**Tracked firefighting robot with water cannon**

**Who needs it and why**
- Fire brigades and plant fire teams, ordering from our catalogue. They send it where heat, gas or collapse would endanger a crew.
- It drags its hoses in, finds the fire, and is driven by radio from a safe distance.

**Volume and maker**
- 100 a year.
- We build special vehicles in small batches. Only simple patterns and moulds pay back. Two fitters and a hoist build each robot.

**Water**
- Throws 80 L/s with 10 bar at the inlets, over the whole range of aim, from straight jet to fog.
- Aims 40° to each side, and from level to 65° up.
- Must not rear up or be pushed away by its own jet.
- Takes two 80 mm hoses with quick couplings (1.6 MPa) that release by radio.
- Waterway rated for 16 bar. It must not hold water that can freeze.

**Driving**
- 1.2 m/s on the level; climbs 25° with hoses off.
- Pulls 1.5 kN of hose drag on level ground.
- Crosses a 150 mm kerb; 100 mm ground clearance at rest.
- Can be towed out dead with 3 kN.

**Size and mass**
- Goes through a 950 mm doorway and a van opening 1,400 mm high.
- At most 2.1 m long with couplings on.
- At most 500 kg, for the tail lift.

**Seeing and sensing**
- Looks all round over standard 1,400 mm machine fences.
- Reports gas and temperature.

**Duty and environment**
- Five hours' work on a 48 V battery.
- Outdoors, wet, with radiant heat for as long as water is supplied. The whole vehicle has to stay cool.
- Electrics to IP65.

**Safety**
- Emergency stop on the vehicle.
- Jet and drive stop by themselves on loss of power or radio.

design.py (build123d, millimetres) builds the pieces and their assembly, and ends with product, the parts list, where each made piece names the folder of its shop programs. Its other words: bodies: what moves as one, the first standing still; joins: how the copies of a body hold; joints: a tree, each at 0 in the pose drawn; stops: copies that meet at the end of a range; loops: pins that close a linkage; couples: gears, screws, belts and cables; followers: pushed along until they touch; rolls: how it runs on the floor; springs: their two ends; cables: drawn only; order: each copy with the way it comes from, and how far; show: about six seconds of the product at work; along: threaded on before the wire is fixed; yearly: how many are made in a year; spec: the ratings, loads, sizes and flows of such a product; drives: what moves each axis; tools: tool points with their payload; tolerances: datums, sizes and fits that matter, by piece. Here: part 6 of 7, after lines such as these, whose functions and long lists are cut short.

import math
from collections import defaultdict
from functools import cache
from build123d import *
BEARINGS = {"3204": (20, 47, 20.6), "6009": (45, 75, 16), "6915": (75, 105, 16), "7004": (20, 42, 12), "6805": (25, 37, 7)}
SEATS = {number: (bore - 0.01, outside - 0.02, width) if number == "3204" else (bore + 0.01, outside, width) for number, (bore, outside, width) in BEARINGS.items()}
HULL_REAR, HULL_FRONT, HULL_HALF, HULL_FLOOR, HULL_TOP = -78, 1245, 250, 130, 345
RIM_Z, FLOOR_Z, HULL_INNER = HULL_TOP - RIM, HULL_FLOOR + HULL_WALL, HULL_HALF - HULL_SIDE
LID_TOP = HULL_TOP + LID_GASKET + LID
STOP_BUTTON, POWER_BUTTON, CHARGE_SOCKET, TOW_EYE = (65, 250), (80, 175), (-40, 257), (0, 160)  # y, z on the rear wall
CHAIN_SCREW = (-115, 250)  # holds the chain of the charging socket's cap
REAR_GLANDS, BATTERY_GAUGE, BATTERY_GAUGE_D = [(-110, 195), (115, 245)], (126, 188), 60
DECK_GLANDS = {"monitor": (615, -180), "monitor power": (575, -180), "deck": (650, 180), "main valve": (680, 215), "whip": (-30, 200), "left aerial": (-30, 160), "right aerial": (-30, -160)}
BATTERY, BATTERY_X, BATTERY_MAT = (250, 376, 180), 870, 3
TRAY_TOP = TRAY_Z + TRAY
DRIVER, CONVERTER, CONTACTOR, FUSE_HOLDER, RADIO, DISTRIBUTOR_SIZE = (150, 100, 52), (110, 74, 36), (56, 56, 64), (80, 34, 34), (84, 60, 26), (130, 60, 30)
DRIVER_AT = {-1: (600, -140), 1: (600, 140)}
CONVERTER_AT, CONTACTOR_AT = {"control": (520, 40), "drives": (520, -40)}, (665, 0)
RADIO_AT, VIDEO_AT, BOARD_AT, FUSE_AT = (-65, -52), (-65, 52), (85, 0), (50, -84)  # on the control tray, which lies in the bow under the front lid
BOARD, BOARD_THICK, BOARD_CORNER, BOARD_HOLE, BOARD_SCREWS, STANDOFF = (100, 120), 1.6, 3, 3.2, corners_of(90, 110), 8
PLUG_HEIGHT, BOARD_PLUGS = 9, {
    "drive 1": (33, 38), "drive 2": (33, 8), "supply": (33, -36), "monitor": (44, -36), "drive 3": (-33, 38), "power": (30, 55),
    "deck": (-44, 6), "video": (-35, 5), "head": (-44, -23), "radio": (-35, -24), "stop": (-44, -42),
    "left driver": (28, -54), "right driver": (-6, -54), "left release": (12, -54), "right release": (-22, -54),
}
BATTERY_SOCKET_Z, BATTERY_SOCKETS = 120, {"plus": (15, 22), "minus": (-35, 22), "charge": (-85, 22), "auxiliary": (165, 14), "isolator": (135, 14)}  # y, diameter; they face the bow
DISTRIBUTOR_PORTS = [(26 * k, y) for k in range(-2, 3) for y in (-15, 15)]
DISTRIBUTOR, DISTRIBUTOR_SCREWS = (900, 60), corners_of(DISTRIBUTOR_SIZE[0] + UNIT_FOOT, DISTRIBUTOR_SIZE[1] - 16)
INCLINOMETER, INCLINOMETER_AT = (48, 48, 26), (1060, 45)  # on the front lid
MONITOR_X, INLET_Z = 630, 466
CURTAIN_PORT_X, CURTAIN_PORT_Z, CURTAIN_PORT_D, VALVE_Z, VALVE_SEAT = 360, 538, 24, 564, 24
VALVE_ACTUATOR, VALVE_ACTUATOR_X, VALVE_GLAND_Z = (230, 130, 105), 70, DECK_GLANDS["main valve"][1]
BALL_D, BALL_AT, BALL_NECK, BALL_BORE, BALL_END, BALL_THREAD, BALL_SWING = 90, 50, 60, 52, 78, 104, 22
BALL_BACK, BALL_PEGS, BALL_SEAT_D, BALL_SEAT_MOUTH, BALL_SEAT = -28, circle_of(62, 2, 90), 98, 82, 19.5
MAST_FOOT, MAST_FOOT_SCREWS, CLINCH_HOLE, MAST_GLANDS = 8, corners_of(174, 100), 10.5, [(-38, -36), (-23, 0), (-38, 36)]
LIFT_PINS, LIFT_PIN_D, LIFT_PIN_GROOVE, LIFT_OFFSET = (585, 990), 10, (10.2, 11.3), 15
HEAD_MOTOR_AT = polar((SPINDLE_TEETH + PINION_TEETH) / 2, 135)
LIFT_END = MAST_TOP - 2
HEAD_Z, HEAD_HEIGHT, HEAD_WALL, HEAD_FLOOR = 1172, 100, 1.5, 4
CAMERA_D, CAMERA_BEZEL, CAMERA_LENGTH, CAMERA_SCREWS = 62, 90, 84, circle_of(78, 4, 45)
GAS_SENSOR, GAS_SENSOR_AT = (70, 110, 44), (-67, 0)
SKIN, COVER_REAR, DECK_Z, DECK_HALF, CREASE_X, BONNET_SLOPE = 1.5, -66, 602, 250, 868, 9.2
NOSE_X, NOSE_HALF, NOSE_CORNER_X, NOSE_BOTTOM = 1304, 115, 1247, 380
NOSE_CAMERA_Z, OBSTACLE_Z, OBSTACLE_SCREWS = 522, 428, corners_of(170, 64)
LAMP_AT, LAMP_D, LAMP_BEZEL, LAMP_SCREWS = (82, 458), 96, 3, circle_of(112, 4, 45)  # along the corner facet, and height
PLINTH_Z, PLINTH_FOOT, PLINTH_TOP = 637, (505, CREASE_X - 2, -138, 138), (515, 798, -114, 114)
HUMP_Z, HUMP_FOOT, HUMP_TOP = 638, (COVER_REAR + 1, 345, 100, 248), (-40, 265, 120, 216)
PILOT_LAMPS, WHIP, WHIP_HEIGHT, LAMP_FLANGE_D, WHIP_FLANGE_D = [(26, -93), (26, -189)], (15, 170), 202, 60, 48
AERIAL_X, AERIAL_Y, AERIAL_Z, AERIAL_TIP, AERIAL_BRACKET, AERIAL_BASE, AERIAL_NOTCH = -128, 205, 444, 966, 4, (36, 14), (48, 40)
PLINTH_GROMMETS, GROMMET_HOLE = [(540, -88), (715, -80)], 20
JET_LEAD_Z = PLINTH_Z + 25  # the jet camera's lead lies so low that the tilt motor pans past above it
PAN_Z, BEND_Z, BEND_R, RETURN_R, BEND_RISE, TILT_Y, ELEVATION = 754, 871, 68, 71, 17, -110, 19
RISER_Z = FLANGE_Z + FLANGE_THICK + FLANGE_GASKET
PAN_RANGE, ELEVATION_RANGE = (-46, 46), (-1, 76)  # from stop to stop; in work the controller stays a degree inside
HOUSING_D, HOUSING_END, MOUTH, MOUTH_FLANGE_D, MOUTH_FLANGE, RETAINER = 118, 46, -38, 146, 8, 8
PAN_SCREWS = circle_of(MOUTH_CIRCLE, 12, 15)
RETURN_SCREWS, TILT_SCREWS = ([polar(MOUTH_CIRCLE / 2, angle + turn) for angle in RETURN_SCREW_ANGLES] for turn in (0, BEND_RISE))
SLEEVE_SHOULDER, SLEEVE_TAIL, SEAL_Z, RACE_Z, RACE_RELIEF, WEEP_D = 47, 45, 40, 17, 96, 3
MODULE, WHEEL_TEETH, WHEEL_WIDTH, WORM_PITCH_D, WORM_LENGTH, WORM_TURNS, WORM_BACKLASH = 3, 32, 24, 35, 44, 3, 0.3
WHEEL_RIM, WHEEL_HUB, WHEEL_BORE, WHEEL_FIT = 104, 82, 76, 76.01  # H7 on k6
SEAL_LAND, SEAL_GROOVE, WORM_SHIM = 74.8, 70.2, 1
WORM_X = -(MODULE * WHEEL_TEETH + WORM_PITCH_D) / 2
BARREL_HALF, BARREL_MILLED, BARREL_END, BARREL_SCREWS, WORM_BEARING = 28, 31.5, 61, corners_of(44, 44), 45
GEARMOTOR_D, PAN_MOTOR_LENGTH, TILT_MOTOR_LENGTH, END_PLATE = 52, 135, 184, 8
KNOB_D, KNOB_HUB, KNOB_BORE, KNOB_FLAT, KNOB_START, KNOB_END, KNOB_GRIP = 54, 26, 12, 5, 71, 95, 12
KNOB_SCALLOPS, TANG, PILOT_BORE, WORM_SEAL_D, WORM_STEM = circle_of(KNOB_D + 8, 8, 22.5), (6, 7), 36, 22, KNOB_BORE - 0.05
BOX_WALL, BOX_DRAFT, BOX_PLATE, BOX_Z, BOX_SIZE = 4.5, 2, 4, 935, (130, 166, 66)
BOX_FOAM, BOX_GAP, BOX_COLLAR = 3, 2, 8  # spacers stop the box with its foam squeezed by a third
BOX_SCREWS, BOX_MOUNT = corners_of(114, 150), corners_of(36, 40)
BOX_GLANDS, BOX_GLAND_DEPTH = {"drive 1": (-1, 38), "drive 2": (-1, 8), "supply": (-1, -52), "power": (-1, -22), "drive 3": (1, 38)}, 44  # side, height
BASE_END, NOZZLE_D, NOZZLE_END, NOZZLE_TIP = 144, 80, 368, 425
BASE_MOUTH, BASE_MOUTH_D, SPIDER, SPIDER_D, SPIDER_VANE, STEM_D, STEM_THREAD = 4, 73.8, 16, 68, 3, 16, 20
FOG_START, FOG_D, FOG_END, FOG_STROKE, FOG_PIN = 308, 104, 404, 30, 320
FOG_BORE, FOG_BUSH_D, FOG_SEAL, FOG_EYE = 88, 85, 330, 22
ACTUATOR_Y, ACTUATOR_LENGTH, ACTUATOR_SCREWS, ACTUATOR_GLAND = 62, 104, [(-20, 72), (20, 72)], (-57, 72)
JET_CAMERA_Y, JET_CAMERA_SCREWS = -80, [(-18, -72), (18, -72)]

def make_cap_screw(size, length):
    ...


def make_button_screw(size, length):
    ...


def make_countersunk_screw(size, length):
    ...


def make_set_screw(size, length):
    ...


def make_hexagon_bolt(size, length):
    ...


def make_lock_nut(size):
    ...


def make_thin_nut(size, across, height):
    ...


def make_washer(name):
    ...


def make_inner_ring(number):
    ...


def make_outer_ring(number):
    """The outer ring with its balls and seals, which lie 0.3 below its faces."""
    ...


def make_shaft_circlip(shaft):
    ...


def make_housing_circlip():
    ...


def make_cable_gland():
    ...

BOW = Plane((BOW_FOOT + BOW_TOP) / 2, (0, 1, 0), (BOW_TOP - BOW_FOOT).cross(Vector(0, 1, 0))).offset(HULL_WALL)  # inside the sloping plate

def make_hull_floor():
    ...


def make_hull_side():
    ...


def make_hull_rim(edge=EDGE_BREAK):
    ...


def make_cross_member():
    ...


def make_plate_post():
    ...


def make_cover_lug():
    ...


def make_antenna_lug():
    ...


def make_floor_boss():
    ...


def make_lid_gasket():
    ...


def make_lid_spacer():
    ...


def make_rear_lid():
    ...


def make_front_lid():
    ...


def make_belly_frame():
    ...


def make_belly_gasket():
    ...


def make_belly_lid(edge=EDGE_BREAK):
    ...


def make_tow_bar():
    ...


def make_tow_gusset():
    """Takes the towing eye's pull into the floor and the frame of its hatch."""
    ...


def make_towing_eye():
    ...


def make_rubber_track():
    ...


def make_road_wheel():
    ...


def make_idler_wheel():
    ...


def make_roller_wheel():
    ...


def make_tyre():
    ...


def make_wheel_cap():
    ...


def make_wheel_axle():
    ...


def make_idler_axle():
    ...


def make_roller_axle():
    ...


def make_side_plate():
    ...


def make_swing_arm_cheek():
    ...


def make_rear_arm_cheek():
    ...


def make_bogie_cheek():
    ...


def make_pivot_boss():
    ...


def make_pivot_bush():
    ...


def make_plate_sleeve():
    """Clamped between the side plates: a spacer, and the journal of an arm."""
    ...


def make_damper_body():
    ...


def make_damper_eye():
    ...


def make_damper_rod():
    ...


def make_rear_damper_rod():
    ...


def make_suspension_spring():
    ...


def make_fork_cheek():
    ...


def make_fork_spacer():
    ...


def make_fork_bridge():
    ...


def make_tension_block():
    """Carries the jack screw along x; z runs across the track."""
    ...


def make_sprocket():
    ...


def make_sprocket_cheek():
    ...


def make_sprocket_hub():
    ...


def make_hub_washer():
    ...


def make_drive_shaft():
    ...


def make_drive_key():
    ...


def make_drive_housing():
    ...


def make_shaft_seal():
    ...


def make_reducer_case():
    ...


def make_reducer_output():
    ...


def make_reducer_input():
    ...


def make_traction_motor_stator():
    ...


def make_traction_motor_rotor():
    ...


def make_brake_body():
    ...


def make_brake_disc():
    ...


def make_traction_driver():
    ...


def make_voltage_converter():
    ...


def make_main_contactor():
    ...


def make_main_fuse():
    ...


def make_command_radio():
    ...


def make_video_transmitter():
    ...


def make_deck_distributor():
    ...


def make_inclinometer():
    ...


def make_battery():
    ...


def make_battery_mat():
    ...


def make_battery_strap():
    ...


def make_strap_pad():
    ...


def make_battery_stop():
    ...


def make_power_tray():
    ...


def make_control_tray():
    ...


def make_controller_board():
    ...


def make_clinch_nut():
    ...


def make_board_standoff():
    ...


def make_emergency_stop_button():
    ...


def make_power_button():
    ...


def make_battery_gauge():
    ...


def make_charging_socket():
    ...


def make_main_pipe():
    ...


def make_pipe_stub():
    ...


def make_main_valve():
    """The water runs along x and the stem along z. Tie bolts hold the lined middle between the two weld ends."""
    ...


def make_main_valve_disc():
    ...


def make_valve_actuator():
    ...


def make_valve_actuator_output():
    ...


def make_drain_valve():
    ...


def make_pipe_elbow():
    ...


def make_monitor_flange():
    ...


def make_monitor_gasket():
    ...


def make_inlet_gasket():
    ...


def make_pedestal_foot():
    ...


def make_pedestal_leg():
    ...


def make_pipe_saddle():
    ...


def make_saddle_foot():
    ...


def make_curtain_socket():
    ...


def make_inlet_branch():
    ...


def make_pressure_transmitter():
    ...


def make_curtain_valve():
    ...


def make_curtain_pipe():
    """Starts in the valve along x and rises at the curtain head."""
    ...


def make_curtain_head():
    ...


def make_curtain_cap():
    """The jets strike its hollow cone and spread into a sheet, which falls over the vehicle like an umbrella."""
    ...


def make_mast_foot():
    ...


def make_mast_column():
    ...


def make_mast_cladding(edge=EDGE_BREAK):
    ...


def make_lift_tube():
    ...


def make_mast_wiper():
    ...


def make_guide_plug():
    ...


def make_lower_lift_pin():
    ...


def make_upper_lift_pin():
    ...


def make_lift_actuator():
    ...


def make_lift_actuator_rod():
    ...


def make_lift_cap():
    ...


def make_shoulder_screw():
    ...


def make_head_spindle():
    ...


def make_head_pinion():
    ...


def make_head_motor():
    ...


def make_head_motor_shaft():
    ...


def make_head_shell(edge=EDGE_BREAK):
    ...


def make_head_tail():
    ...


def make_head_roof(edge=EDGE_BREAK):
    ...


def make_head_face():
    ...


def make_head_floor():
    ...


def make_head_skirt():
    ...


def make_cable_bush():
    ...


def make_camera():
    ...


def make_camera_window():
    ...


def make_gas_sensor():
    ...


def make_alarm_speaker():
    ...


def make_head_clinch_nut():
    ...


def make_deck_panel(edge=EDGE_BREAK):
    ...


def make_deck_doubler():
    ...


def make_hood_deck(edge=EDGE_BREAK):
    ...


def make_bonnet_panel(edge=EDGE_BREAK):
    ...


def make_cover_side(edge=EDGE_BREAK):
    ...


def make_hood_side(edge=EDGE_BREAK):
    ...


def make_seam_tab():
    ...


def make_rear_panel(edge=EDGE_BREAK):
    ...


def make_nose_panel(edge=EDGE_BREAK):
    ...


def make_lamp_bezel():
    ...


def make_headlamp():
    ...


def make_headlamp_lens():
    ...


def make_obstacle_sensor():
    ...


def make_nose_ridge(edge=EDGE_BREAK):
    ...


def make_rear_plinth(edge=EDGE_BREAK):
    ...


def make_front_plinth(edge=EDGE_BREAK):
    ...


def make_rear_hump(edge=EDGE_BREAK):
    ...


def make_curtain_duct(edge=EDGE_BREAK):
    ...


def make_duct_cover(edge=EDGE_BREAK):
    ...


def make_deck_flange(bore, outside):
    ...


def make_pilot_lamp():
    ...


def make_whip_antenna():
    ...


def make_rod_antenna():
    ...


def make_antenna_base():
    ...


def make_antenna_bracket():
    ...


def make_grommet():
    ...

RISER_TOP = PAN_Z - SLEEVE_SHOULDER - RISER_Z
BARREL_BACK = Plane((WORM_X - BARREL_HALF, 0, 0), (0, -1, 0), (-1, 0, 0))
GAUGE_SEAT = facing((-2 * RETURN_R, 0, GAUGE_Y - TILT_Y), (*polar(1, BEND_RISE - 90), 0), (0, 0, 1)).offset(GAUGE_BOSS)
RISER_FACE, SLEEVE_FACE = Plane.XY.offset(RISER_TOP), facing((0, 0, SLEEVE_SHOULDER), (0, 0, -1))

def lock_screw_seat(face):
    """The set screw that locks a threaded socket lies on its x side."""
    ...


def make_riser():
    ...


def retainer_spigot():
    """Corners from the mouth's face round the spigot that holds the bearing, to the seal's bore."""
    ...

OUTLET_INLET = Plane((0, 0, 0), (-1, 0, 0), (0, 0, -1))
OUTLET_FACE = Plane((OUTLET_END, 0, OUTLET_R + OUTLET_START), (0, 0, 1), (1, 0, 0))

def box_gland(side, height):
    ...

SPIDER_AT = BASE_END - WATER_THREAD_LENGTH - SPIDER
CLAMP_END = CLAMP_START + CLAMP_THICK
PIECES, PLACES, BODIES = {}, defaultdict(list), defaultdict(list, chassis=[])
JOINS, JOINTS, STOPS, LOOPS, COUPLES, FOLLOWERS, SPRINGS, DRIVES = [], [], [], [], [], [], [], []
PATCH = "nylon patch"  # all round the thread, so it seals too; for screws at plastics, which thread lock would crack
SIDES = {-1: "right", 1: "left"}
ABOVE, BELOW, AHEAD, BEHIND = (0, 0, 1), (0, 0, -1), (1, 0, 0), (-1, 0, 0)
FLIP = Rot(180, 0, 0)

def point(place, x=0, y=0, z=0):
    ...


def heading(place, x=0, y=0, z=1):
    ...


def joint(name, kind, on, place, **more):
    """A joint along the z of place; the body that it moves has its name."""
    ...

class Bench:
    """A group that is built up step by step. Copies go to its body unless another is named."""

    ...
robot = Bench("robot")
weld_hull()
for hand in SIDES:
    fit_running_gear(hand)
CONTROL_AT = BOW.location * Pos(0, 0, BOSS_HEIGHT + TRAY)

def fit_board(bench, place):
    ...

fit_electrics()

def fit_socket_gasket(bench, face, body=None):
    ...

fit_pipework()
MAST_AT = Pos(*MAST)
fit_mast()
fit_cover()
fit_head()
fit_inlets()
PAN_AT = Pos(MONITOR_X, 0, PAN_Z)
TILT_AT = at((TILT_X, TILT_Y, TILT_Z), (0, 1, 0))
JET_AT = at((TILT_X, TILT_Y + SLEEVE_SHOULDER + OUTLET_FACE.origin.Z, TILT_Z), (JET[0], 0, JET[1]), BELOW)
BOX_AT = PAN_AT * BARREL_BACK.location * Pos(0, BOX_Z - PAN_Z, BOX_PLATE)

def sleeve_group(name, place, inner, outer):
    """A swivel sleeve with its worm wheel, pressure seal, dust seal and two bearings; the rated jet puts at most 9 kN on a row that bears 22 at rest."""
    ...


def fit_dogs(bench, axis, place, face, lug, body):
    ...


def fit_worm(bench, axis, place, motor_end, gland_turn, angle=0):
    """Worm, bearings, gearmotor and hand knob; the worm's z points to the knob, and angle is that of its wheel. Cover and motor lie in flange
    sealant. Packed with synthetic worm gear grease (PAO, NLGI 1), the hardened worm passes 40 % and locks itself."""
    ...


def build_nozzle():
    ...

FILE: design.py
def fit_monitor():
    joint("pan", "hinge", "chassis", PAN_AT, range=list(PAN_RANGE))
    joint("tilt", "hinge", "pan", TILT_AT * FLIP, range=[angle - ELEVATION for angle in ELEVATION_RANGE])
    joint("nozzle sleeve", "slide", "tilt", JET_AT * Pos(0, 0, FOG_PIN), range=[-FOG_STROKE, 0])
    monitor = Bench("monitor", "pan")
    housing = monitor.put("Pan housing", PAN_AT)
    bend_at = TILT_AT * Rot(0, 0, -BEND_RISE)
    monitor.put("Return bend", bend_at, (0, -1, 0), weld=housing)
    journal, wheel = sleeve_group("pan sleeve", PAN_AT * FLIP, "chassis", "pan")
    monitor.add(journal, BELOW)
    retainer = monitor.put("Pan retainer", PAN_AT, BELOW)
    monitor.screws("Cap screw", 5, 16, PAN_AT * Pos(0, 0, MOUTH - RETAINER) * FLIP, PAN_SCREWS)
    worm, motor = fit_worm(monitor, "Pan", PAN_AT, -1, 90)
    COUPLES.append({"follows": "pan worm", "drive": "pan", "ratio": -WHEEL_TEETH, "between": [worm, wheel]})
    DRIVES.append({"joint": "pan", "by": motor, "rated": 120, "peak": 180, "speed": 8})

    swivel = Bench("tilt swivel", "pan")
    housing = swivel.put("Tilt housing", TILT_AT)
    journal, wheel = sleeve_group("tilt sleeve", TILT_AT * Rot(0, 0, -ELEVATION), "tilt", "pan")
    swivel.add(journal, (0, -1, 0))
    elbow_at = TILT_AT * Rot(0, 0, -ELEVATION) * Pos(0, 0, SLEEVE_SHOULDER)
    elbow = Bench("outlet elbow", "tilt")
    elbow.put("Outlet elbow", elbow_at)
    for face in (OUTLET_INLET, OUTLET_FACE):
        fit_socket_gasket(elbow, elbow_at * face.location)
    swivel.add(elbow, heading(elbow_at))
    fit_dogs(swivel, "tilt", elbow_at, OUTLET_INLET, housing, "tilt")
    worm, motor = fit_worm(swivel, "Tilt", TILT_AT, 1, 270, ELEVATION)
    monitor.add(swivel, path=[[0, 20, 0], [200, 0, 0]])
    monitor.screws("Cap screw", 5, 16, TILT_AT * Pos(0, 0, MOUTH - RETAINER) * FLIP, TILT_SCREWS)
    monitor.put("Pressure gauge", bend_at * GAUGE_SEAT.location)  # with thread sealant
    COUPLES.append({"follows": "tilt worm", "drive": "tilt", "ratio": WHEEL_TEETH, "between": [worm, wheel]})
    DRIVES.append({"joint": "tilt", "by": motor, "rated": 150, "peak": 180, "speed": 8})  # the bridges limit the peaks

    box = Bench("junction box", "pan")
    plate_at = PAN_AT * BARREL_BACK.location
    box.put("Box plate", plate_at)
    fit_board(box, BOX_AT)
    box.put("Box gasket", BOX_AT * Pos(0, 0, (BOX_GAP - BOX_FOAM) / 2))
    box.several("Box spacer", BOX_AT, BOX_SCREWS)
    hood = Bench("junction box hood", "pan")
    hood.put("Junction box", BOX_AT)
    for gland in BOX_GLANDS.values():
        hood.put("Cable gland", BOX_AT * box_gland(*gland).location)
    box.add(hood, BEHIND)
    box.screws("Button screw", 4, 16, BOX_AT * Pos(0, 0, -BOX_PLATE) * FLIP, BOX_SCREWS, lock=PATCH)
    monitor.add(box, BEHIND)
    monitor.screws("Cap screw", 5, 12, plate_at * Pos(0, 0, BOX_PLATE), BOX_MOUNT)

    fit_socket_gasket(robot, Pos(MONITOR_X, 0, RISER_Z + RISER_TOP))
    robot.add(monitor, ABOVE, 300)  # screwed down as a whole, before the nozzle is on
    fit_dogs(robot, "pan", Pos(MONITOR_X, 0, RISER_Z), RISER_FACE, retainer, "chassis")
    nozzle, actuator = build_nozzle()
    robot.add(nozzle, heading(JET_AT))
    robot.screws("Set screw", 8, 8, elbow_at * lock_screw_seat(OUTLET_FACE).location, body="tilt")
    DRIVES.append({"joint": "nozzle sleeve", "by": actuator, "rated": 600, "peak": 600, "speed": 6})


fit_monitor()

# ---------------------------------------------------------------- cables, all multi-core but the traction rail's

CABLES = []  # their keyed plugs and their ties are not drawn
HULL_BOARD, BOX_BOARD = CONTROL_AT * Pos(*BOARD_AT, STANDOFF), BOX_AT * Pos(0, 0, STANDOFF)


def cable(diameter, *route, radius=40, finish="black rubber"):
    """A cable through corners, which are rounded; a name among them is the body that carries those that follow."""
    bodies, spots, body = [], [], "chassis"
    for stop in route:
        if isinstance(stop, str):
            body = stop
        else:
            bodies.append(body)
            spots.append(Vector(stop))
    runs = [b - a for a, b in zip(spots, spots[1:])]
    turns = [0, *(math.tan(math.radians(a.get_angle(b) / 2)) for a, b in zip(runs, runs[1:])), 0]
    room = [run.length / max(a + b, 0.001) for run, a, b in zip(runs, turns, turns[1:])]
    through = [(bodies[0], spots[0], runs[0])]
    for k in range(1, len(runs)):
        leg = turns[k] * min(radius, room[k - 1], room[k])
        through += [(bodies[k], spots[k] + run.normalized() * way * leg, run) for way, run in ((-1, runs[k - 1]), (1, runs[k]))]
    through.append((bodies[-1], spots[-1], runs[-1]))
    kept = [a for a, b in zip(through, through[1:]) if (a[1] - b[1]).length > 0.5] + through[-1:]
    CABLES.append({"d": diameter, "finish": finish, "through": [[body, list(spot), list(run.normalized())] for body, spot, run in kept]})


def plug(name, rise, board=HULL_BOARD):
    """From a plug on a board to a corner above it."""
    return [point(board, *BOARD_PLUGS[name], z) for z in (PLUG_HEIGHT, rise)]


def upward(spot, *heights):
    return [(*spot, z) for z in heights]


def loom(start, side, lane, end):
    """From a point on the control tray, square off it, and aft beside the battery in one of nine lanes."""
    y, z = side * (208 + 10 * (lane % 3)), 252 + 10 * (lane // 3)
    clear = BATTERY_X + BATTERY[0] / 2 + 14
    corner = Vector(start) + BOW.z_dir * min((z + 36 - start[2]) / BOW.z_dir.Z, (clear - start[0]) / BOW.z_dir.X)
    return [start, corner, (corner.X + 8, y, corner.Z), (780, y, z), (end, y, z)]


def from_board(name, side, lane, end):
    return loom(point(HULL_BOARD, *BOARD_PLUGS[name], PLUG_HEIGHT), side, lane, end)


def on_control_tray(*route):
    return [point(CONTROL_AT, *spot) for spot in route]


def to_monitor(gland, start, shift):
    """Up through a deck gland and the plinth, and in a bow to the panning box that stays slack round the pan motor from stop to stop; two cables lie side by side."""
    x, y = PLINTH_GROMMETS[0]
    return [*upward(DECK_GLANDS[gland], start, 335, 370, 400), *upward((x, y + shift), 480, 550, PLINTH_Z + 3, 660), "pan", (470, shift - 165, 700), (460, shift - 200, 800)]


def into_box(name, out, inside=(-20,)):
    gland = BOX_AT * box_gland(*BOX_GLANDS[name]).location
    return [*(point(gland, z=z) for z in (out, 22, *inside)), *plug(name, BOX_GLAND_DEPTH - STANDOFF, BOX_BOARD)[::-1]]


def from_battery(name, out, lane, end, shift=0):
    """From a socket on the battery's front, round its side, and aft under the looms."""
    x, y, z = BATTERY_X + BATTERY[0] / 2 + 10, BATTERY_SOCKETS[name][0] + shift, FLOOR_Z + BATTERY_MAT + BATTERY_SOCKET_Z
    return [(x, y, z), (x + out, y, z), (x + out, lane, 232), (end, lane, 232)]


def wire_hull():
    low, stud, socket = TRAY_TOP + DRIVER[2] / 2, TRAY_TOP + CONTACTOR[2] + 10, TRAY_TOP + 17
    feed, outlet = (DRIVER_AT[1][0] + way * (DRIVER[0] / 2 + 10) for way in (1, -1))
    fuse = lambda way: on_control_tray(*upward((FUSE_AT[0] + 26 * way, FUSE_AT[1]), FUSE_HOLDER[2] + 10, FUSE_HOLDER[2] + 50))
    red = dict(finish="red rubber")

    def into_converter(name, end, height, shift=0):
        x, y = CONVERTER_AT[name][0] + end * (CONVERTER[0] / 2 + 10), CONVERTER_AT[name][1] + shift
        return [*upward((x + 28 * end, y), height, socket), (x, y, socket)]

    cable(10, *from_battery("plus", 45, 0, 0)[:2], *fuse(-1)[::-1], **red)
    cable(10, *fuse(1), (1060, 205, 322), (830, 205, 322), (725, 205, 276), *upward((665, 14), 276, stud), **red)  # fuse to contactor
    cable(8, *upward((670, -12), stud, 262), *upward((724, 120), 262, low), (feed, 120, low), **red)  # contactor to drivers
    cable(8, *upward((665, -19), stud, 262), *upward((734, -160), 262, low), (feed, -160, low), **red)
    cable(8, *from_battery("minus", 40, -203, 724, -5), *upward((724, -120), 232, low), (feed, -120, low))  # returns
    cable(8, *from_battery("minus", 50, -213, 714, 5), *upward((714, 160), 232, low), (feed, 160, low))
    cable(5, *upward((659, -12), stud, 255), *into_converter("drives", 1, 255, 3), **red)
    cable(5, (feed, -114, low), *upward((704, -114), low, 225), *into_converter("drives", 1, 225, -3))
    cable(7, *from_battery("auxiliary", 30, 203, 613), *into_converter("control", 1, 232))
    cable(9, *from_battery("charge", 30, -228, 690), (420, *CHARGE_SOCKET), (HULL_REAR + 30, *CHARGE_SOCKET), finish="orange rubber")
    cable(5, *from_battery("isolator", 40, 213, 600), (420, 80, 278), (60, 80, 278), (20, *POWER_BUTTON), (HULL_REAR + 44, *POWER_BUTTON))
    cable(4, (HULL_REAR + 8, *BATTERY_GAUGE), (-5, *BATTERY_GAUGE), *[(x, POWER_BUTTON[0] + 5, POWER_BUTTON[1]) for x in (-5, HULL_REAR + 44)])
    cable(5, (HULL_REAR + 44, 69, 250), (545, 69, 250), (590, 0, 205), (627, 0, 205))  # stop button to contactor coil
    cable(5, *from_board("stop", 1, 0, 540), (440, 61, 250), (HULL_REAR + 44, 61, 250))
    cable(7, *from_board("supply", 1, 1, 427), *into_converter("control", -1, 252))
    cable(6, *from_board("power", 1, 5, 415), *into_converter("drives", -1, 262, 4))
    cable(8, *into_converter("drives", -1, 240, -3)[::-1], *to_monitor("monitor power", 240, -2.5), *into_box("power", 95, (-10, -46)), radius=150)
    cable(4, *plug("radio", 38), *on_control_tray((15, -52, 46), (15, -52, 15), (-13, -52, 15)))
    cable(5, *plug("video", 42), *on_control_tray((8, 52, 50), (8, 52, 12), (-13, 52, 12)))
    for side, word in SIDES.items():
        mirrored = lambda *route: [(x, side * y, z) for x, y, z in route]
        cable(10, *mirrored((outlet, 140, low), (470, 140, low), (420, 134, 285), *upward((274, 132), 285, 232)), finish="orange rubber")  # phases
        cable(6, *mirrored((outlet, 166, low), (480, 166, low), (430, 150, 300), *upward((250, 132), 300, 232)))  # Hall sensors, encoder, brake
        cable(5, *mirrored((280, 124, 210), (280, 106, 210), (323, 106, 210), (323, 138, 210)))  # terminal box to brake
        cable(4, *from_board(f"{word} driver", side, 2, 400), *mirrored((400, 114, low), (outlet, 114, low)))


def wire_rear():
    coax = lambda v, w, lane: [*on_control_tray((-117, v, w)), *loom(*on_control_tray((-135, v, w)), -1, lane, 500)]
    cable(5, *coax(RADIO_AT[1], 15, 6), (400, -100, 305), *upward(DECK_GLANDS["whip"], 305, 430), *upward(WHIP, 520, HUMP_Z - 14), radius=20)
    for side, (gland_y, gland_z), coupling in zip(SIDES, REAR_GLANDS, PLACES["Hose coupling"]):
        socket, grommet = VIDEO_AT[1] + 8 * side, (side * (AERIAL_Y - 45), HULL_TOP + 45)
        cable(5, *coax(socket, 12, 7 + (side > 0)), (400, 8 * side - 120, 295), *upward(DECK_GLANDS[f"{SIDES[side]} aerial"], 295, grommet[1]),
              (-95, *grommet), *upward((AERIAL_X, side * AERIAL_Y), grommet[1], AERIAL_Z - 14), radius=18)
        bow = [(-138, 140, 145), (-170, 215, 150)] if side > 0 else [(-165, -190, 158), (-305, -150, 160), (-318, -135, 310)]
        hanging = [*bow, point(coupling, -90, 0, 79)]  # slack for the ball's whole cone, and half a turn each way
        cable(7, *from_board(f"{SIDES[side]} release", side, 3, 520), (420, gland_y, 263), (215, gland_y, 263), *[(x, gland_y, gland_z) for x in (120, -60, -102, -135)],
              *hanging[:-1], f"{SIDES[side]} inlet", hanging[-1], point(coupling, -53, 0, 79), radius=110)
    knob, screw = (HULL_REAR - 47, CHARGE_SOCKET[0]), (HULL_REAR - 2, CHAIN_SCREW[0])
    cable(2.5, *upward(knob, CHARGE_SOCKET[1] - 4, 135), *upward(screw, 135, CHAIN_SCREW[1] - 3), finish="stainless steel")  # the cap's chain


def wire_deck():
    ports = [(DISTRIBUTOR[0] + x, DISTRIBUTOR[1] + y) for x, y in DISTRIBUTOR_PORTS]
    port = lambda k, z: upward(ports[k], LID_TOP + DISTRIBUTOR_SIZE[2] + 14, z)
    cable(8, *from_board("deck", 1, 4, 730), *upward(DECK_GLANDS["deck"], 262, 430), *port(1, 430)[::-1])
    (x, near), (_, far) = PILOT_LAMPS
    cable(5, *port(0, 420), (760, -238, 420), (x, -238, 420), *upward((x, far - 4), 500, DECK_Z - 44))
    cable(5, *upward((x, far + 4), DECK_Z - 44, 530), *upward((x, near), 530, DECK_Z - 44))
    valve = PLACES["Curtain valve"][0] * Pos(-44, 0, VALVE_Z - CURTAIN_PORT_Z)
    cable(5, *port(3, 510), (720, 150, 550), point(valve, y=-130), point(valve, y=-18))
    transmitter = PLACES["Pressure transmitter"][0]
    cable(5, *port(9, 500), (720, 200, 545), (CURTAIN_PORT_X, 200, 545), point(transmitter, z=128), point(transmitter, z=68), radius=25)
    socket = (INCLINOMETER_AT[0] - INCLINOMETER[0] / 2 - 10, INCLINOMETER_AT[1])
    cable(5, *port(8, 425), *upward((socket[0] - 30, socket[1]), 425, LID_TOP + 14), (*socket, LID_TOP + 14))
    gland = point(PLACES["Valve actuator"][0], VALVE_ACTUATOR_X + VALVE_ACTUATOR[0] / 2 + 20, 0, VALVE_GLAND_Z)
    cable(7, *from_board("drive 2", 1, 8, 730), *upward(DECK_GLANDS["main valve"], 272, INLET_Z), gland)
    cable(5, *port(4, NOSE_CAMERA_Z), *[(NOSE_X - back, 0, NOSE_CAMERA_Z) for back in (160, CAMERA_LENGTH)])
    cable(5, *port(5, 490), *[(NOSE_X - back, 0, OBSTACLE_Z) for back in (120, 22)])
    for k, lamp in enumerate(PLACES["Headlamp"], 6):
        cable(5, *port(k, LAMP_AT[1]), point(lamp, z=-130), point(lamp, z=-58))
    camera = [point(JET_AT, 0, JET_CAMERA_Y - 16, CLAMP_END - back) for back in (85, 22)]
    slack = [*port(2, 470), (850, -30, 470), (800, -70, 385)]  # hangs under the hood, and slides through its grommet as the jet swings
    low = [*upward(PLINTH_GROMMETS[1], 385, 550, PLINTH_Z - 3, JET_LEAD_Z), (775, -82, JET_LEAD_Z)]
    cable(8, *slack, *low, (835, -84, 700), "tilt", (862, -90, 830), *camera, radius=150)


def wire_mast():
    on_mast = lambda *route: [point(MAST_AT, *spot) for spot in route]
    cable(5, *from_board("drive 3", -1, 4, 480), *on_mast(*upward(MAST_GLANDS[1], 313, 450)), "lift actuator", *on_mast((*MAST_GLANDS[1], LIFT_PINS[0] + 2)), radius=25)
    head = MAST_AT * Pos(0, 0, HEAD_Z)
    camera, speaker = PLACES["Camera"][-1], PLACES["Alarm speaker"][0]
    to_head = [*on_mast((0, 0, 1080), (0, 0, 1125)), "head pan", point(head, z=10), point(head, z=72), point(camera, 3, 0, -115), point(camera, 3, 0, -CAMERA_LENGTH)]
    to_motor = on_mast(*upward(HEAD_MOTOR_AT, 1012, LIFT_END - 114))
    for name, lane, (x, y), end in (("head", 5, MAST_GLANDS[0], to_head), ("drive 1", 1, MAST_GLANDS[2], to_motor)):  # rolling loops beside the actuator
        cable(6, *from_board(name, -1, lane, 480), *on_mast(*upward((x, y), 303, 930), (0, y, 930)), "mast lift", *on_mast((0, y, 680), *upward((-x, y), 680, 1012)), *end, radius=25)
    sensor = lambda y: [point(head, GAS_SENSOR_AT[0] + GAS_SENSOR[0] / 2 + out, y, 30) for out in (10, 35)]
    cable(4, "head pan", *sensor(-40), point(camera, -3, 0, -108), point(camera, -3, 0, -CAMERA_LENGTH))
    cable(4, "head pan", *sensor(40), point(speaker, z=55), point(speaker, z=26))


def wire_monitor():
    motor_lead = lambda piece, length, out: [point(PLACES[piece][0], x, 0, length - 17) for x in (44, out)]
    cable(5, *from_board("monitor", -1, 0, 690), *to_monitor("monitor", 252, 4.2), *into_box("supply", 95), radius=150)
    cable(7, "pan", *motor_lead("Pan motor", PAN_MOTOR_LENGTH, 104), (490, -150, 650), (452, -125, 790), *into_box("drive 2", 58), radius=150)
    cable(7, "pan", *motor_lead("Tilt motor", TILT_MOTOR_LENGTH, 70), (610, -198, 648), (495, -168, 652), (466, -138, 800), *into_box("drive 1", 68), radius=150)
    on_jet = lambda *route: [point(JET_AT, *spot) for spot in route]
    loop = on_jet((*ACTUATOR_GLAND, CLAMP_END + ACTUATOR_LENGTH + 22), (*ACTUATOR_GLAND, 328), (-185, 70, 332), (-85, 62, 165), (0, 58, 90))
    cable(7, "tilt", *loop, "pan", (752, 80, 725), (690, 85, 900), (560, 120, 960), *into_box("drive 3", 50), radius=150)


for harness in (wire_hull, wire_rear, wire_deck, wire_mast, wire_monitor):
    harness()


def limited(*features):
    return {"general": "ISO 2768-mK", "features": list(features)}


def seat_limits(number, which, z, limits, about=(0, 0)):
    """The seat of a bearing's inner (0) or outer (1) ring; limits count from the ring's own size."""
    drawn = SEATS[number][which]
    return {"at": [*about, z], "d": drawn, "size": [round(BEARINGS[number][which] + limit - drawn, 3) for limit in limits]}


def sized(diameter, z, limits):
    """A round face about the piece's z axis."""
    return {"at": [0, 0, z], "d": diameter, "size": limits}


def placed(band, *spots):
    """Plane faces, each by a point on it."""
    return [{"at": list(spot), "place": band} for spot in spots]


def swivel_limits():
    """Seal lands run with 0.2 to 0.3 of play, the worm's shims come to 0.6 to 1.4, and the wheel's throat lies within 0.15 of the worm."""
    (journal, seat, width), race, (pin, pilot, _) = BEARINGS["6915"], RACE_RELIEF / 2 + 1, BEARINGS["7004"]
    housing = [seat_limits("6915", 1, RACE_Z + 8, (0, 0.035)), seat_limits("7004", 1, 0, (0, 0.025), (WORM_X, WORM_BEARING)) | {"position": 0.1},  # H7
               *placed(0.04, (race, 0, RACE_Z + width), (HOUSING_D / 2, 0, MOUTH)), *placed(0.1, *[(WORM_X, way * BARREL_END, pilot / 2 + 2) for way in (-1, 1)])]
    retainer = [sized(journal, -SEAL_Z, "H8"), sized(retainer_spigot()[0][0], MOUTH + 2, "h8"), *placed(0.04, (race, 0, retainer_spigot()[2][1]))]
    sleeve = [sized(WHEEL_FIT, 0, [round(WHEEL_BORE + limit - WHEEL_FIT, 3) for limit in (0.002, 0.021)]), *placed(0.03, *[(0, WHEEL_HUB / 2 - 1, z) for z in (WHEEL_WIDTH / 2, RACE_Z)])]
    worm = [sized(WORM_STEM, BARREL_END + 4, "h8")]
    for way in (-1, 1):
        sleeve += [seat_limits("6915", 0, way * (RACE_Z + 8), (0.002, 0.021)), sized(SEAL_LAND, way * (SEAL_Z + 3), "h8"), sized(SEAL_GROOVE, way * SEAL_Z, "h9")]  # k6
        worm += [seat_limits("7004", 0, way * (WORM_BEARING + 6), (0.002, 0.015)), *placed(0.05, (pin / 2 + 1, 0, way * WORM_BEARING))]  # k6
    return {
        "Pan housing": limited(*housing, sized(journal, SEAL_Z, "H8")), "Tilt housing": limited(*housing),
        "Pan retainer": limited(*retainer), "Return bend": limited(*retainer), "Swivel sleeve": limited(*sleeve), "Worm": limited(*worm),
        "Worm cover": limited(sized(WORM_SEAL_D, END_PLATE / 2, "H8"), sized(pilot - 0.06, -1, "h9")),
        "Hand knob": limited(sized(KNOB_BORE, KNOB_END - 2, "H8")),
    }


def waterway_limits():
    """The sliding and sealing faces of nozzle and inlets."""
    return {
        "Nozzle barrel": limited(sized(NOZZLE_D - 0.2, FOG_SEAL - 10, "h8"), sized(NOZZLE_D - 4.8, FOG_SEAL, "h9")),
        "Nozzle base": limited(sized(BASE_MOUTH_D, BASE_END - BASE_MOUTH / 2, "H9"), sized(SPIDER_D + 0.2, SPIDER_AT + 2, "H9")),
        "Nozzle spider": limited(sized(SPIDER_D, SPIDER / 2, "h11")),
        "Fog sleeve": limited(sized(FOG_BUSH_D, FOG_SEAL, "H8")),
        "Swivel socket": limited(sized(BALL_D + 4.8, BALL_AT - 2, "H9")),
        "Swivel nut": limited(sized(BALL_SEAT_D, BALL_SEAT / 2, "H9"), *placed(0.05, (BALL_SEAT_D / 2 - 1, 0, BALL_SEAT), (BALL_SEAT_D / 2 + 1, 0, 0))),
        "Ball seat": limited(sized(BALL_SEAT_D - 0.1, BALL_SEAT / 2, "h10")),
    }


if __name__ == "__main__":
    assembly = Compound(children=[
        *[place * make_hull_floor() for place in PLACES["Hull floor"]],  # Hull floor
        *[place * make_floor_boss() for place in PLACES["Floor boss"]],  # Floor boss
        *[place * make_battery_stop() for place in PLACES["Battery stop"]],  # Battery stop
        *[place * make_tow_gusset() for place in PLACES["Tow gusset"]],  # Tow gusset
        *[place * make_belly_frame() for place in PLACES["Belly frame"]],  # Belly frame
        *[place * make_hull_side() for place in PLACES["Hull side"]],  # Hull side
        *[place * make_cross_member() for place in PLACES["Cross member"]],  # Cross member
        *[place * make_hull_rim() for place in PLACES["Hull rim"]],  # Hull rim
        *[place * make_plate_post() for place in PLACES["Plate post"]],  # Plate post
        *[place * make_cover_lug() for place in PLACES["Cover lug"]],  # Cover lug
        *[place * make_antenna_lug() for place in PLACES["Antenna lug"]],  # Antenna lug
        *[place * make_tow_bar() for place in PLACES["Tow bar"]],  # Tow bar
        *[place * make_hexagon_bolt(10, 20) for place in PLACES["Hexagon bolt M10x20, thread lock"]],  # Hexagon bolt M10x20, thread lock
        *[place * make_towing_eye() for place in PLACES["Towing eye"]],  # Towing eye
        *[place * make_reducer_case() for place in PLACES["Reducer case"]],  # Reducer case
        *[place * make_reducer_output() for place in PLACES["Reducer output"]],  # Reducer output
        *[place * make_reducer_input() for place in PLACES["Reducer input"]],  # Reducer input
        *[place * make_traction_motor_stator() for place in PLACES["Traction motor stator"]],  # Traction motor stator
        *[place * make_traction_motor_rotor() for place in PLACES["Traction motor rotor"]],  # Traction motor rotor
        *[place * make_cap_screw(8, 25) for place in PLACES["Cap screw M8x25, thread lock"]],  # Cap screw M8x25, thread lock
        *[place * make_brake_body() for place in PLACES["Brake body"]],  # Brake body
        *[place * make_brake_disc() for place in PLACES["Brake disc"]],  # Brake disc
        *[place * make_cap_screw(5, 50) for place in PLACES["Cap screw M5x50, thread lock"]],  # Cap screw M5x50, thread lock
        *[place * make_drive_shaft() for place in PLACES["Drive shaft"]],  # Drive shaft
        *[place * make_inner_ring("6009") for place in PLACES["Bearing 6009 inner ring"]],  # Bearing 6009 inner ring
        *[place * make_outer_ring("6009") for place in PLACES["Bearing 6009 outer ring"]],  # Bearing 6009 outer ring
        *[place * make_drive_key() for place in PLACES["Drive key"]],  # Drive key
        *[place * make_drive_housing() for place in PLACES["Drive housing"]],  # Drive housing
        *[place * make_housing_circlip() for place in PLACES["Housing circlip"]],  # Housing circlip
        *[place * make_shaft_seal() for place in PLACES["Shaft seal"]],  # Shaft seal
        *[place * make_cap_screw(10, 30) for place in PLACES["Cap screw M10x30, thread lock"]],  # Cap screw M10x30, thread lock
        *[place * make_sprocket_hub() for place in PLACES["Sprocket hub"]],  # Sprocket hub
        *[place * make_sprocket_cheek() for place in PLACES["Sprocket cheek"]],  # Sprocket cheek
        *[place * make_sprocket() for place in PLACES["Sprocket"]],  # Sprocket
        *[place * make_cap_screw(8, 30) for place in PLACES["Cap screw M8x30, thread lock"]],  # Cap screw M8x30, thread lock
        *[place * make_button_screw(6, 25) for place in PLACES["Button screw M6x25"]],  # Button screw M6x25
        *[place * make_lock_nut(6) for place in PLACES["Lock nut M6"]],  # Lock nut M6
        *[place * make_side_plate() for place in PLACES["Side plate"]],  # Side plate
        *[place * make_rear_arm_cheek() for place in PLACES["Rear arm cheek"]],  # Rear arm cheek
        *[place * make_wheel_axle() for place in PLACES["Wheel axle"]],  # Wheel axle
        *[place * make_pivot_boss() for place in PLACES["Pivot boss"]],  # Pivot boss
        *[place * make_pivot_bush() for place in PLACES["Pivot bush"]],  # Pivot bush
        *[place * make_plate_sleeve() for place in PLACES["Plate sleeve"]],  # Plate sleeve
        *[place * make_damper_body() for place in PLACES["Damper body"]],  # Damper body
        *[place * make_rear_damper_rod() for place in PLACES["Rear damper rod"]],  # Rear damper rod
        *[place * make_suspension_spring() for place in PLACES["Suspension spring"]],  # Suspension spring
        *[place * make_damper_eye() for place in PLACES["Damper eye"]],  # Damper eye
        *[place * make_cap_screw(8, 60) for place in PLACES["Cap screw M8x60"]],  # Cap screw M8x60
        *[place * make_lock_nut(8) for place in PLACES["Lock nut M8"]],  # Lock nut M8
        *[place * make_swing_arm_cheek() for place in PLACES["Swing arm cheek"]],  # Swing arm cheek
        *[place * make_damper_rod() for place in PLACES["Damper rod"]],  # Damper rod
        *[place * make_bogie_cheek() for place in PLACES["Bogie cheek"]],  # Bogie cheek
        *[place * make_fork_cheek() for place in PLACES["Fork cheek"]],  # Fork cheek
        *[place * make_idler_axle() for place in PLACES["Idler axle"]],  # Idler axle
        *[place * make_fork_bridge() for place in PLACES["Fork bridge"]],  # Fork bridge
        *[place * make_fork_spacer() for place in PLACES["Fork spacer"]],  # Fork spacer
        *[place * make_roller_axle() for place in PLACES["Roller axle"]],  # Roller axle
        *[place * make_tension_block() for place in PLACES["Tension block"]],  # Tension block
        *[place * make_hexagon_bolt(12, 100) for place in PLACES["Hexagon bolt M12x100"]],  # Hexagon bolt M12x100
        *[place * make_lock_nut(12) for place in PLACES["Lock nut M12"]],  # Lock nut M12
        *[place * make_washer("Large washer") for place in PLACES["Large washer"]],  # Large washer
        *[place * make_cap_screw(10, 80) for place in PLACES["Cap screw M10x80"]],  # Cap screw M10x80
        *[place * make_lock_nut(10) for place in PLACES["Lock nut M10"]],  # Lock nut M10
        *[place * make_washer("Washer M10") for place in PLACES["Washer M10"]],  # Washer M10
        *[place * make_cap_screw(8, 70) for place in PLACES["Cap screw M8x70"]],  # Cap screw M8x70
        *[place * make_cap_screw(6, 16) for place in PLACES["Cap screw M6x16, thread lock"]],  # Cap screw M6x16, thread lock
        *[place * make_road_wheel() for place in PLACES["Road wheel"]],  # Road wheel
        *[place * make_tyre() for place in PLACES["Tyre"]],  # Tyre
        *[place * make_inner_ring("3204") for place in PLACES["Bearing 3204 inner ring"]],  # Bearing 3204 inner ring
        *[place * make_outer_ring("3204") for place in PLACES["Bearing 3204 outer ring"]],  # Bearing 3204 outer ring
        *[place * make_shaft_circlip(20) for place in PLACES["Axle circlip"]],  # Axle circlip
        *[place * make_wheel_cap() for place in PLACES["Wheel cap"]],  # Wheel cap
        *[place * make_button_screw(4, 10) for place in PLACES["Button screw M4x10, thread lock"]],  # Button screw M4x10, thread lock
        *[place * make_roller_wheel() for place in PLACES["Roller wheel"]],  # Roller wheel
        *[place * make_idler_wheel() for place in PLACES["Idler wheel"]],  # Idler wheel
        *[place * make_cap_screw(10, 80) for place in PLACES["Cap screw M10x80, thread lock"]],  # Cap screw M10x80, thread lock
        *[place * make_hub_washer() for place in PLACES["Hub washer"]],  # Hub washer
        *[place * make_cap_screw(12, 25) for place in PLACES["Cap screw M12x25, thread lock"]],  # Cap screw M12x25, thread lock
        *[place * make_rubber_track() for place in PLACES["Rubber track"]],  # Rubber track
        *[place * make_emergency_stop_button() for place in PLACES["Emergency stop button"]],  # Emergency stop button
        *[place * make_thin_nut(22, 27, 6) for place in PLACES["Operator nut"]],  # Operator nut
        *[place * make_power_button() for place in PLACES["Power button"]],  # Power button
        *[place * make_battery_gauge() for place in PLACES["Battery gauge"]],  # Battery gauge
        *[place * make_charging_socket() for place in PLACES["Charging socket"]],  # Charging socket
        *[place * make_button_screw(4, 6) for place in PLACES["Button screw M4x6, thread lock"]],  # Button screw M4x6, thread lock
        *[place * make_cable_gland() for place in PLACES["Cable gland"]],  # Cable gland
        *[place * make_power_tray() for place in PLACES["Power tray"]],  # Power tray
        *[place * make_traction_driver() for place in PLACES["Traction driver"]],  # Traction driver
        *[place * make_cap_screw(4, 8) for place in PLACES["Cap screw M4x8, nylon patch"]],  # Cap screw M4x8, nylon patch
        *[place * make_main_contactor() for place in PLACES["Main contactor"]],  # Main contactor
        *[place * make_voltage_converter() for place in PLACES["Voltage converter"]],  # Voltage converter
        *[place * make_control_tray() for place in PLACES["Control tray"]],  # Control tray
        *[place * make_command_radio() for place in PLACES["Command radio"]],  # Command radio
        *[place * make_video_transmitter() for place in PLACES["Video transmitter"]],  # Video transmitter
        *[place * make_main_fuse() for place in PLACES["Main fuse"]],  # Main fuse
        *[place * make_board_standoff() for place in PLACES["Board standoff"]],  # Board standoff
        *[place * make_controller_board() for place in PLACES["Controller board"]],  # Controller board
        *[place * make_cap_screw(3, 6) for place in PLACES["Cap screw M3x6, thread lock"]],  # Cap screw M3x6, thread lock
        *[place * make_battery_mat() for place in PLACES["Battery mat"]],  # Battery mat
        *[place * make_battery() for place in PLACES["Battery"]],  # Battery
        *[place * make_battery_strap() for place in PLACES["Battery strap"]],  # Battery strap
        *[place * make_strap_pad() for place in PLACES["Strap pad"]],  # Strap pad
        *[place * make_lid_gasket() for place in PLACES["Lid gasket"]],  # Lid gasket
        *[place * make_lid_spacer() for place in PLACES["Lid spacer"]],  # Lid spacer

        *[place * make_rear_lid() for place in PLACES["Rear lid"]],  # Rear lid
        *[place * make_clinch_nut() for place in PLACES["Clinch nut"]],  # Clinch nut
        *[place * make_front_lid() for place in PLACES["Front lid"]],  # Front lid
        *[place * make_inclinometer() for place in PLACES["Inclinometer"]],  # Inclinometer
        *[place * make_belly_gasket() for place in PLACES["Belly gasket"]],  # Belly gasket
        *[place * make_belly_lid() for place in PLACES["Belly lid"]],  # Belly lid
        *[place * make_countersunk_screw(6, 16) for place in PLACES["Countersunk screw M6x16, thread lock"]],  # Countersunk screw M6x16, thread lock
        *[place * make_deck_distributor() for place in PLACES["Deck distributor"]],  # Deck distributor
        *[place * make_main_pipe() for place in PLACES["Main pipe"]],  # Main pipe
        *[place * make_main_valve() for place in PLACES["Main valve"]],  # Main valve
        *[place * make_main_valve_disc() for place in PLACES["Main valve disc"]],  # Main valve disc
        *[place * make_pipe_stub() for place in PLACES["Pipe stub"]],  # Pipe stub
        *[place * make_drain_valve() for place in PLACES["Drain valve"]],  # Drain valve
        *[place * make_valve_actuator() for place in PLACES["Valve actuator"]],  # Valve actuator
        *[place * make_valve_actuator_output() for place in PLACES["Valve actuator output"]],  # Valve actuator output
        *[place * make_hexagon_bolt(8, 20) for place in PLACES["Hexagon bolt M8x20, thread lock"]],  # Hexagon bolt M8x20, thread lock
        *[place * make_curtain_socket() for place in PLACES["Curtain socket"]],  # Curtain socket
        *[place * make_pipe_elbow() for place in PLACES["Pipe elbow"]],  # Pipe elbow
        *[place * make_monitor_flange() for place in PLACES["Monitor flange"]],  # Monitor flange
        *[place * make_pedestal_leg() for place in PLACES["Pedestal leg"]],  # Pedestal leg
        *[place * make_pedestal_foot() for place in PLACES["Pedestal foot"]],  # Pedestal foot
        *[place * make_pipe_saddle() for place in PLACES["Pipe saddle"]],  # Pipe saddle
        *[place * make_saddle_foot() for place in PLACES["Saddle foot"]],  # Saddle foot
        *[place * make_hexagon_bolt(8, 16) for place in PLACES["Hexagon bolt M8x16, thread lock"]],  # Hexagon bolt M8x16, thread lock
        *[place * make_pressure_transmitter() for place in PLACES["Pressure transmitter"]],  # Pressure transmitter
        *[place * make_curtain_valve() for place in PLACES["Curtain valve"]],  # Curtain valve
        *[place * make_curtain_pipe() for place in PLACES["Curtain pipe"]],  # Curtain pipe
        *[place * make_inlet_gasket() for place in PLACES["Inlet gasket"]],  # Inlet gasket
        *[place * make_inlet_branch() for place in PLACES["Inlet branch"]],  # Inlet branch
        *[place * make_lift_actuator() for place in PLACES["Lift actuator"]],  # Lift actuator
        *[place * make_lift_actuator_rod() for place in PLACES["Lift actuator rod"]],  # Lift actuator rod
        *[place * make_lower_lift_pin() for place in PLACES["Lower lift pin"]],  # Lower lift pin
        *[place * make_shaft_circlip(10) for place in PLACES["Pin circlip"]],  # Pin circlip
        *[place * make_upper_lift_pin() for place in PLACES["Upper lift pin"]],  # Upper lift pin
        *[place * make_lift_cap() for place in PLACES["Lift cap"]],  # Lift cap
        *[place * make_shoulder_screw() for place in PLACES["Shoulder screw"]],  # Shoulder screw
        *[place * make_washer("Washer M5") for place in PLACES["Washer M5"]],  # Washer M5
        *[place * make_lock_nut(5) for place in PLACES["Lock nut M5"]],  # Lock nut M5
        *[place * make_head_motor() for place in PLACES["Head motor"]],  # Head motor
        *[place * make_head_motor_shaft() for place in PLACES["Head motor shaft"]],  # Head motor shaft
        *[place * make_countersunk_screw(3, 10) for place in PLACES["Countersunk screw M3x10, thread lock"]],  # Countersunk screw M3x10, thread lock
        *[place * make_head_pinion() for place in PLACES["Head pinion"]],  # Head pinion
        *[place * make_inner_ring("6805") for place in PLACES["Bearing 6805 inner ring"]],  # Bearing 6805 inner ring
        *[place * make_outer_ring("6805") for place in PLACES["Bearing 6805 outer ring"]],  # Bearing 6805 outer ring
        *[place * make_button_screw(5, 8) for place in PLACES["Button screw M5x8, thread lock"]],  # Button screw M5x8, thread lock
        *[place * make_head_spindle() for place in PLACES["Head spindle"]],  # Head spindle
        *[place * make_shaft_circlip(25) for place in PLACES["Spindle circlip"]],  # Spindle circlip
        *[place * make_lift_tube() for place in PLACES["Lift tube"]],  # Lift tube
        *[place * make_mast_wiper() for place in PLACES["Mast wiper"]],  # Mast wiper
        *[place * make_guide_plug() for place in PLACES["Guide plug"]],  # Guide plug
        *[place * make_countersunk_screw(5, 12) for place in PLACES["Countersunk screw M5x12, thread lock"]],  # Countersunk screw M5x12, thread lock
        *[place * make_set_screw(5, 16) for place in PLACES["Set screw M5x16, thread lock"]],  # Set screw M5x16, thread lock
        *[place * make_countersunk_screw(4, 12) for place in PLACES["Countersunk screw M4x12, thread lock"]],  # Countersunk screw M4x12, thread lock
        *[place * make_mast_foot() for place in PLACES["Mast foot"]],  # Mast foot
        *[place * make_mast_column() for place in PLACES["Mast column"]],  # Mast column
        *[place * make_cap_screw(8, 20) for place in PLACES["Cap screw M8x20, thread lock"]],  # Cap screw M8x20, thread lock
        *[place * make_deck_panel() for place in PLACES["Deck panel"]],  # Deck panel
        *[place * make_cover_side() for place in PLACES["Cover side"]],  # Cover side
        *[place * make_rear_panel() for place in PLACES["Rear panel"]],  # Rear panel
        *[place * make_rear_hump() for place in PLACES["Rear hump"]],  # Rear hump
        *[place * make_curtain_duct() for place in PLACES["Curtain duct"]],  # Curtain duct
        *[place * make_hood_deck() for place in PLACES["Hood deck"]],  # Hood deck
        *[place * make_bonnet_panel() for place in PLACES["Bonnet panel"]],  # Bonnet panel
        *[place * make_hood_side() for place in PLACES["Hood side"]],  # Hood side
        *[place * make_nose_panel() for place in PLACES["Nose panel"]],  # Nose panel
        *[place * make_nose_ridge() for place in PLACES["Nose ridge"]],  # Nose ridge
        *[place * make_seam_tab() for place in PLACES["Seam tab"]],  # Seam tab
        *[place * make_rear_plinth() for place in PLACES["Rear plinth"]],  # Rear plinth
        *[place * make_grommet() for place in PLACES["Grommet"]],  # Grommet
        *[place * make_front_plinth() for place in PLACES["Front plinth"]],  # Front plinth
        *[place * make_headlamp() for place in PLACES["Headlamp"]],  # Headlamp
        *[place * make_headlamp_lens() for place in PLACES["Headlamp lens"]],  # Headlamp lens
        *[place * make_lamp_bezel() for place in PLACES["Lamp bezel"]],  # Lamp bezel
        *[place * make_button_screw(4, 12) for place in PLACES["Button screw M4x12, nylon patch"]],  # Button screw M4x12, nylon patch
        *[place * make_camera() for place in PLACES["Camera"]],  # Camera
        *[place * make_camera_window() for place in PLACES["Camera window"]],  # Camera window
        *[place * make_button_screw(4, 16) for place in PLACES["Button screw M4x16"]],  # Button screw M4x16
        *[place * make_obstacle_sensor() for place in PLACES["Obstacle sensor"]],  # Obstacle sensor
        *[place * make_lock_nut(4) for place in PLACES["Lock nut M4"]],  # Lock nut M4
        *[place * make_deck_doubler() for place in PLACES["Deck doubler"]],  # Deck doubler
        *[place * make_duct_cover() for place in PLACES["Duct cover"]],  # Duct cover
        *[place * make_button_screw(4, 10) for place in PLACES["Button screw M4x10"]],  # Button screw M4x10
        *[place * make_pilot_lamp() for place in PLACES["Pilot lamp"]],  # Pilot lamp
        *[place * make_deck_flange(29.5, LAMP_FLANGE_D) for place in PLACES["Pilot lamp flange"]],  # Pilot lamp flange
        *[place * make_whip_antenna() for place in PLACES["Whip antenna"]],  # Whip antenna
        *[place * make_deck_flange(28, WHIP_FLANGE_D) for place in PLACES["Whip flange"]],  # Whip flange
        *[place * make_monitor_gasket() for place in PLACES["Monitor gasket"]],  # Monitor gasket
        *[place * make_riser() for place in PLACES["Riser"]],  # Riser
        *[place * make_hexagon_bolt(16, 40) for place in PLACES["Hexagon bolt M16x40, thread lock"]],  # Hexagon bolt M16x40, thread lock
        *[place * make_antenna_bracket() for place in PLACES["Antenna bracket"]],  # Antenna bracket
        *[place * make_button_screw(5, 12) for place in PLACES["Button screw M5x12, thread lock"]],  # Button screw M5x12, thread lock
        *[place * make_rod_antenna() for place in PLACES["Rod antenna"]],  # Rod antenna
        *[place * make_antenna_base() for place in PLACES["Antenna base"]],  # Antenna base
        *[place * make_mast_cladding() for place in PLACES["Mast cladding"]],  # Mast cladding
        *[place * make_curtain_head() for place in PLACES["Curtain head"]],  # Curtain head
        *[place * make_curtain_cap() for place in PLACES["Curtain cap"]],  # Curtain cap
        *[place * make_head_face() for place in PLACES["Head face"]],  # Head face
        *[place * make_head_clinch_nut() for place in PLACES["Head clinch nut"]],  # Head clinch nut
        *[place * make_alarm_speaker() for place in PLACES["Alarm speaker"]],  # Alarm speaker
        *[place * make_head_floor() for place in PLACES["Head floor"]],  # Head floor
        *[place * make_cable_bush() for place in PLACES["Cable bush"]],  # Cable bush
        *[place * make_head_skirt() for place in PLACES["Head skirt"]],  # Head skirt
        *[place * make_gas_sensor() for place in PLACES["Gas sensor"]],  # Gas sensor
        *[place * make_head_shell() for place in PLACES["Head shell"]],  # Head shell
        *[place * make_head_tail() for place in PLACES["Head tail"]],  # Head tail
        *[place * make_head_roof() for place in PLACES["Head roof"]],  # Head roof
